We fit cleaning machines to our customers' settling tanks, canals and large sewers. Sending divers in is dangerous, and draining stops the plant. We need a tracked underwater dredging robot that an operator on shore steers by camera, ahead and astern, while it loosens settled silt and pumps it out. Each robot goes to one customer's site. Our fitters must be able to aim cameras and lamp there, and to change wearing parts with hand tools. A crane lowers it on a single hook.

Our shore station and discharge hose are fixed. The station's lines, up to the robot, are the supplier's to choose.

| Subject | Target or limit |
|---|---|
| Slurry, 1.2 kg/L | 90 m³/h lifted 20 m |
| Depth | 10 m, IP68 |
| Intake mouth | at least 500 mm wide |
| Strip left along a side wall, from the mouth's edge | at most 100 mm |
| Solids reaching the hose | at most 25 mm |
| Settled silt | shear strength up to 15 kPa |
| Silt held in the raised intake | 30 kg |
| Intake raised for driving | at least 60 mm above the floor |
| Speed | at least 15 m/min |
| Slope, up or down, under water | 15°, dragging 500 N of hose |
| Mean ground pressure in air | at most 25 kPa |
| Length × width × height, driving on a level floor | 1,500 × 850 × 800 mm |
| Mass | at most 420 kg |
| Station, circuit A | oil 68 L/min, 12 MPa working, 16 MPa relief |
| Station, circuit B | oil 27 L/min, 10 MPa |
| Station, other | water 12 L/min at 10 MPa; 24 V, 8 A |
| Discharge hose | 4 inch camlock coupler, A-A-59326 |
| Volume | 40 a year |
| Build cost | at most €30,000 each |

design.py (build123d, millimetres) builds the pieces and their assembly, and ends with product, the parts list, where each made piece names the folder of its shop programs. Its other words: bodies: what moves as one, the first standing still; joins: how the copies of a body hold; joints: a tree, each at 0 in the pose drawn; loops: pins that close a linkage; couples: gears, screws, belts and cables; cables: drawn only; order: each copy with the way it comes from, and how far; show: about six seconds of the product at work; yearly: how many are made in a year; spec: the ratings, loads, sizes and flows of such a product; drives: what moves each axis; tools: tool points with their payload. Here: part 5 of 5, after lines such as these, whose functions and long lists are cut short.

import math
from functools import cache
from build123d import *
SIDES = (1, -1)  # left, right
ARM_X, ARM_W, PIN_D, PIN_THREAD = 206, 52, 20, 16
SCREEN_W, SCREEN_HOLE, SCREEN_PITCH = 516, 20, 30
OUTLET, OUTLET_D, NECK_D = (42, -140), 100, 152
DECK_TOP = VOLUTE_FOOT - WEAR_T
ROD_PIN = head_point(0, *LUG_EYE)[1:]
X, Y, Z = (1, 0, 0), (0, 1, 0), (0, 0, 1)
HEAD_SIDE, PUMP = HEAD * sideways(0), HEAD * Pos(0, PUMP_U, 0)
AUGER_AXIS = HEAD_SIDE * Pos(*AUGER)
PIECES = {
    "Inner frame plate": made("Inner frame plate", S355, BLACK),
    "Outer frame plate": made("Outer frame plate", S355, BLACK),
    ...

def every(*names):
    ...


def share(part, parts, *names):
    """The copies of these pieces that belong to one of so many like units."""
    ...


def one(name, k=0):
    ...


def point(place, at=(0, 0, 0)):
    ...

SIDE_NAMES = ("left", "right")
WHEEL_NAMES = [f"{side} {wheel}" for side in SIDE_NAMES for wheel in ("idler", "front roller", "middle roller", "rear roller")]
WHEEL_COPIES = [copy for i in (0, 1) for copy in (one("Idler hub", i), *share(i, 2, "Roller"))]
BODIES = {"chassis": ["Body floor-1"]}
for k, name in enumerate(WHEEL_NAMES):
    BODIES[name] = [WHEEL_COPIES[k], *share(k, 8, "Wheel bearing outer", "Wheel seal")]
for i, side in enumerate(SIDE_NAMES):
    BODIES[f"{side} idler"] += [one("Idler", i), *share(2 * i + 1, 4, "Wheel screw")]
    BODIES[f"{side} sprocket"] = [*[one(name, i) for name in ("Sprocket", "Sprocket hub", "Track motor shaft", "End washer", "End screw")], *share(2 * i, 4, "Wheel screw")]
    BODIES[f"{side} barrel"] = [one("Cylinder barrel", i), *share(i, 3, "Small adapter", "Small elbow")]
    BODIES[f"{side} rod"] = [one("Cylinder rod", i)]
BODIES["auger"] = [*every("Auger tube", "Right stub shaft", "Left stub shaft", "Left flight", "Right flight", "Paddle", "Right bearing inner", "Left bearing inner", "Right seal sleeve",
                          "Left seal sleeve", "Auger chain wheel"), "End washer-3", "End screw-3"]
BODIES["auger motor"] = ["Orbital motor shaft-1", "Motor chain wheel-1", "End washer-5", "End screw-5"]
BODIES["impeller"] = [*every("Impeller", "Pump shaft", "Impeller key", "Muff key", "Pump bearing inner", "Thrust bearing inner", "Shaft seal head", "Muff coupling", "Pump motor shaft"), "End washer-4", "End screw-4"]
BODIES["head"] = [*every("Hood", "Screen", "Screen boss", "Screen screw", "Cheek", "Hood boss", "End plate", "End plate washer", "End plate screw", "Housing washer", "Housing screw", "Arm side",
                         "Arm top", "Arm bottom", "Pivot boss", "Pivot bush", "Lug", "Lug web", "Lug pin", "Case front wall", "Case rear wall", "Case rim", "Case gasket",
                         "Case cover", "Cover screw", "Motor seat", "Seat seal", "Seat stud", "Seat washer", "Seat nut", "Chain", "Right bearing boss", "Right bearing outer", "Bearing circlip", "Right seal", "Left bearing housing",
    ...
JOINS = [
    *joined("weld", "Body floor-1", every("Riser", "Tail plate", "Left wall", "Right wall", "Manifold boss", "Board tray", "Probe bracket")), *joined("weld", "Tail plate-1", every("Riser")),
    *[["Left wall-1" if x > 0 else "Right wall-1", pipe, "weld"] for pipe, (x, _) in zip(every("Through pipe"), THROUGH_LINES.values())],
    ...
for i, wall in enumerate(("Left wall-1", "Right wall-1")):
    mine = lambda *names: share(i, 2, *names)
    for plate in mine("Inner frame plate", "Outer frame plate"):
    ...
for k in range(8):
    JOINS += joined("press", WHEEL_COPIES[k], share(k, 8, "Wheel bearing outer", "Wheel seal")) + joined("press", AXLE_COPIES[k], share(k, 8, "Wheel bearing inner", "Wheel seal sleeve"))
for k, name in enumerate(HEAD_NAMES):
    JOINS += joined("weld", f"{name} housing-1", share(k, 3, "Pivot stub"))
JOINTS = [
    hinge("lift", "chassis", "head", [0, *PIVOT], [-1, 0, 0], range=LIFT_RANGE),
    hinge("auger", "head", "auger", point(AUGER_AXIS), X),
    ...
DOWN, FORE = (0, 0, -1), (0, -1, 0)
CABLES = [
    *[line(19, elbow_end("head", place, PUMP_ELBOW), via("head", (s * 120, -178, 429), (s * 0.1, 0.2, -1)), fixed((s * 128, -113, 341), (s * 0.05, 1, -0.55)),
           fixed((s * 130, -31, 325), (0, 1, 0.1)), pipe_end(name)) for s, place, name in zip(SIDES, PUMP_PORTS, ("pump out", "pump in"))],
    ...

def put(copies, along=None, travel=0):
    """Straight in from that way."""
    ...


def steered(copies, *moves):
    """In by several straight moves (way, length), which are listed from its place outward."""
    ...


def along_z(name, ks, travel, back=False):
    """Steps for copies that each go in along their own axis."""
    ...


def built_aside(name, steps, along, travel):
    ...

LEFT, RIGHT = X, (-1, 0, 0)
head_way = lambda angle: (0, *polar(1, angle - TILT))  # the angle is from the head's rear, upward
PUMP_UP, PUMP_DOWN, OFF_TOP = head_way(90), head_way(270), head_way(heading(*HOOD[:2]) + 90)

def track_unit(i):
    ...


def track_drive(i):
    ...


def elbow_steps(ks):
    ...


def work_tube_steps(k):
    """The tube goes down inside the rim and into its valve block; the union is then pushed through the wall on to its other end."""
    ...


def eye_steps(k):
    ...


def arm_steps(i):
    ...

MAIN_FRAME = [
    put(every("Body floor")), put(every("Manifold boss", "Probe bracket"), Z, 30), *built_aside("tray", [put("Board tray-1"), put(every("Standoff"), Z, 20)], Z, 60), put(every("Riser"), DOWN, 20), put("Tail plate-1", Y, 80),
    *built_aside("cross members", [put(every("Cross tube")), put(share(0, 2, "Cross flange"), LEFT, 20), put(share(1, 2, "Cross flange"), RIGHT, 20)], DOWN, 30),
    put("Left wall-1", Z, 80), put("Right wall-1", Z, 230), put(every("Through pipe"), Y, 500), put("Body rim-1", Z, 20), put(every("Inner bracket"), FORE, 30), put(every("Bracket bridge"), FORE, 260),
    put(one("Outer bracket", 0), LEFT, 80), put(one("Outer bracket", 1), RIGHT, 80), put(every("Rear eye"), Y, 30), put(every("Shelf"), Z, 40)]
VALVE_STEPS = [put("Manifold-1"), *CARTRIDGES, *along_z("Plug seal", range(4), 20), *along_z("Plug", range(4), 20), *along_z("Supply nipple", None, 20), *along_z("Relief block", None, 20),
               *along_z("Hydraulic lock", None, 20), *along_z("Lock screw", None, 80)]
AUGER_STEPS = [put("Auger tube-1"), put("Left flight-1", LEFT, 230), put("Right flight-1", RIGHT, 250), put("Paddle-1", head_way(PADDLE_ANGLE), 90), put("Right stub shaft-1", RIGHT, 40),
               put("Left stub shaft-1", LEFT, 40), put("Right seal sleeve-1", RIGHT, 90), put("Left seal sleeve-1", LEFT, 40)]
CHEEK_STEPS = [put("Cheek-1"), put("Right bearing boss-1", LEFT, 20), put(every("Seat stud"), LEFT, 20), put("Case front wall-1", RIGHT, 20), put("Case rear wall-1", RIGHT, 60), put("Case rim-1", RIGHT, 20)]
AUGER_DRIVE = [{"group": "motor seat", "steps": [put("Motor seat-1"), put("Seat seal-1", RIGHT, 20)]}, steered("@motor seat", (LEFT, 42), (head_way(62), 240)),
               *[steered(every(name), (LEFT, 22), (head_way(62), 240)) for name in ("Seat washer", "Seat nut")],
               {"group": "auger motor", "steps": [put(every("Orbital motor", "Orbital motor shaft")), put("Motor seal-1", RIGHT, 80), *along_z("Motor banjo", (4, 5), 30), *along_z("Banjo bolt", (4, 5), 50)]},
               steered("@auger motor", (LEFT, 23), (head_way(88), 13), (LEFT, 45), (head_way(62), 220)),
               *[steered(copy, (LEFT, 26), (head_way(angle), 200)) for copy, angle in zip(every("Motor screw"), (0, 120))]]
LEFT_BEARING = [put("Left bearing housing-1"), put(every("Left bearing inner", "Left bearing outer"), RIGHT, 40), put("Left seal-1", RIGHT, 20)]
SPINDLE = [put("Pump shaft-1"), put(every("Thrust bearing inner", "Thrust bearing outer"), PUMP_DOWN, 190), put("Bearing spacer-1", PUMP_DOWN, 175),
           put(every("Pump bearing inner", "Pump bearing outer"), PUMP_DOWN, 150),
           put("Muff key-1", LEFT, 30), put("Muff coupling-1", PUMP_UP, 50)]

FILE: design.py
PUMP_STEPS = [
    put("Pump bearing housing-1"), put("Oil seal-1", PUMP_UP, 160), put("Shaft seal seat-1", PUMP_DOWN, 20), *built_aside("spindle", SPINDLE, PUMP_UP, 270), put("Bearing sleeve-1", PUMP_UP, 80),
    put("Adapter seal-1", PUMP_UP, 20), put("Motor adapter-1", PUMP_UP, 30), put(every("Adapter screw"), PUMP_UP, 50), put("Adapter seal-2", PUMP_UP, 20),
    put("Shaft seal head-1", PUMP_DOWN, 100), put("Impeller key-1", LEFT, 60), *along_z("Oil plug seal", None, 20), *along_z("Oil plug", None, 20),
    put("Housing seal-1", PUMP_DOWN, 120), put("Volute-1", PUMP_DOWN, 130), put("Air valve-1", PUMP_UP, 200),
    put(every("Housing screw seal"), PUMP_DOWN, 130), put(every("Bearing housing screw"), PUMP_DOWN, 160), put("Impeller-1", PUMP_DOWN, 90), put("End washer-4", PUMP_DOWN, 40), put("End screw-4", PUMP_DOWN, 60),
    {"group": "coupling", "steps": [put("Discharge coupling-1"), put("Coupling seal-1", PUMP_DOWN, 20)]}, put("@coupling", PUMP_UP, 190), put(every("Coupling screw"), PUMP_UP, 90),
    put(every("Pump motor", "Pump motor shaft"), PUMP_UP, 60), put(every("Pump motor screw"), PUMP_UP, 190),
    *along_z("Lifting ring", None, 20), *along_z("Pump adapter", None, 20), *along_z("Pump elbow", None, 20), *elbow_steps((4,))]
HEAD_STEPS = [
    put("Hood-1"), *along_z("Screen boss", None, 20), *built_aside("cheek", CHEEK_STEPS, RIGHT, 60), put(every("Hood boss"), LEFT, 40),
    put(every("Intake side"), head_way(0), 200), put("Intake floor-1", head_way(-30), 120), put("Pump deck-1", head_way(0), 360),
    *built_aside("wash bar", [put("Wash bar-1"), put("Wash bar ear-1", RIGHT, 60), put("Wash bar ear-2", LEFT, 60)], OFF_TOP, 250), *arm_steps(0), *arm_steps(1),
    put("Plug seal-5", RIGHT, 20), put("Plug-5", RIGHT, 20), *elbow_steps((5,)), *along_z("Pivot bush", None, 70), put("Screen-1", head_way(175), 260), *along_z("Screen screw", None, 40),
    put(every("Right bearing inner", "Right bearing outer"), LEFT, 640), put("Bearing circlip-1", LEFT, 620), put("Right seal-1", LEFT, 620), *built_aside("auger", AUGER_STEPS, LEFT, 680),
    *built_aside("left bearing", LEFT_BEARING, LEFT, 50), put("End plate-1", LEFT, 20), put(every("End plate washer", "Housing washer"), LEFT, 20), put(every("End plate screw", "Housing screw"), LEFT, 40),
    *AUGER_DRIVE, put(every("Auger chain wheel", "Motor chain wheel"), RIGHT, 80), put(["End washer-3", "End washer-5"], RIGHT, 40), put(["End screw-3", "End screw-5"], RIGHT, 50),
    {"put": ["Chain-1"], "in_place": "wound"},  # laid round the wheels and closed with a joining link
    put("Case gasket-1", RIGHT, 20), put("Case cover-1", RIGHT, 20), put(every("Cover screw", "Grease nipple"), RIGHT, 30),
    put("Wear plate-1", PUMP_UP, 300), put("Casing seal-1", PUMP_UP, 300), *built_aside("pump", PUMP_STEPS, PUMP_UP, 320), put(every("Volute screw"), PUMP_UP, 120)]
ORDER = [
    *MAIN_FRAME, *built_aside("left track unit", track_unit(0), LEFT, 320), *built_aside("right track unit", track_unit(1), RIGHT, 320), *along_z("Frame screw", None, 40),
    *[put(plate, Y, 150) for plate in every("Ballast plate")], put(every("Ballast screw"), Y, 110),
    *track_drive(0), *track_drive(1),
    *built_aside("valve block", VALVE_STEPS, Z, 260), put(every("Manifold screw"), Z, 250),
    *[steered(step["put"], (step["from"], step["travel"]), (LEFT, 32), (Z, 240)) for step in along_z("Union nut", None, 45)],
    *[step for k in (1, 3, 5, 7, 0, 2, 4, 6) for step in work_tube_steps(k)],
    *along_z("Union seal", None, 20), *along_z("Bulkhead union", None, 60), *along_z("Bulkhead tee", None, 60), steered(every("Hose nut"), (FORE, 20), (LEFT, 32), (Z, 230)),
    put("Body relief valve-1", Y, 30), *along_z("Hose nipple", None, 20),
    *along_z("Gland seal", (3, 4, 5), 20), *along_z("Cable gland", (3, 4, 5), 30), *along_z("Gland nut", None, 40),
    put("Tether socket seal-1", Y, 20), put("Tether socket-1", Y, 30), put("Tether socket nut-1", FORE, 60),
    put("Leak probe-1", Z, 230), put("Driver board-1", Z, 220), put(every("Board screw"), Z, 220), put("Lid gasket-1", Z, 20), put("Lid-1", Z, 20), put(every("Lid screw"), Z, 30),
    *eye_steps(0), *eye_steps(1), *eye_steps(2), *built_aside("head", HEAD_STEPS, (0, -1, 0.1), 520), *along_z("Bracket pin", (0, 1), 110),
    *along_z("Pin washer", (0, 1), 30), *along_z("Pin nut", (0, 1), 30),
    *[step for i, side in enumerate(SIDE_NAMES) for step in built_aside(f"{side} cylinder", [put(share(i, 2, "Cylinder barrel", "Cylinder rod")), *elbow_steps((2 * i, 2 * i + 1))], Z, 260)],
    *along_z("Bracket pin", (2, 3), 110), put(every("Lug pin"), LEFT, 85), *along_z("Pin washer", (2, 3, 4, 5), 28), *along_z("Pin nut", (2, 3, 4, 5), 28),
    put("Master link-1", Z, 30), {"put": ["Front sling-1"], "in_place": "threaded"}, {"put": ["Rear sling-1"], "in_place": "threaded"}]

product = {
    "name": "Tracked underwater dredging robot",
    "yearly": 40,
    "pieces": PIECES,
    "bodies": BODIES,
    "joins": JOINS,
    "joints": JOINTS,
    "loops": [{"between": [f"{side} rod", "head"], "at": [s * ARM_X, *ROD_PIN], "axis": X} for s, side in zip(SIDES, SIDE_NAMES)],
    "couples": [{"follows": "auger motor", "drive": "auger", "between": ["Motor chain wheel-1", "Auger chain wheel-1"], "belt": "Chain-1"},
                *[{"follows": WHEEL_NAMES[k], "drive": f"{SIDE_NAMES[k // 4]} track", "between": [one("Idler", k // 4) if k % 4 == 0 else WHEEL_COPIES[k], one("Sprocket", k // 4)],
                   "belt": one("Track", k // 4)} for k in range(8)]],
    # 250 cc at 10 MPa gives 340 N m, 28 cc at 16 MPa 64 N m; two rod sides of 876 mm2 at 10 MPa give 2,200 N m as drawn, and 1,850 on the shortest lever, 111 mm
    "drives": [*[{"joint": f"{side} track", "by": share(i, 2, "Track motor", "Track motor shaft"), "rated": 300, "peak": 340, "speed": 170, "brake": True} for i, side in enumerate(SIDE_NAMES)],
               {"joint": "lift", "by": ["Cylinder barrel-1", "Cylinder rod-1"], "rated": 1850, "peak": 2200, "speed": 8, "brake": True},
               {"joint": "auger", "by": every("Orbital motor", "Orbital motor shaft"), "rated": 300, "peak": 340, "speed": 300},
               {"joint": "impeller", "by": every("Pump motor", "Pump motor shaft"), "rated": 60, "peak": 64, "speed": 13800}],
    "tools": [{"on": "Auger tube-1", "at": point(AUGER_AXIS), "payload_kg": 30}],
    "cables": CABLES,
    "order": ORDER,
    "show": [{"light": True, "seconds": 0.3}, {"move": {"lift": 14}, "seconds": 1}, {"move": {"lift": -6, "auger": 240, "impeller": 720}, "seconds": 1.5},
             {"move": {"left track": 180, "right track": 180, "auger": 960, "impeller": 2880}, "seconds": 3, "steady": True}, {"move": {"lift": 0}, "seconds": 1}],
    "spec": {"grams": 391000,
             "volts": 24, "watts": 110,  # valves, lamp and cameras only; oil does the work, with about 18 kW
             "ip": 68, "depth_m": 10, "mates": [["Pump motor-1", "G1/2"], ["Manifold-1", "G1/4"]],
             "loads": [{"joint": "auger", "newton_metres": 300}, {"joint": "impeller", "newton_metres": 60}, {"joint": "left track", "newton_metres": 300}, {"in": "Volute-1", "bar": 3.3}],
             "flows": [{"of": "water", "bar": 2, "in": point(PUMP, (0, -60, DECK_TOP - 50)), "out": point(PUMP, (*OUTLET, 20)), "bore": SCREEN_HOLE}]},
}
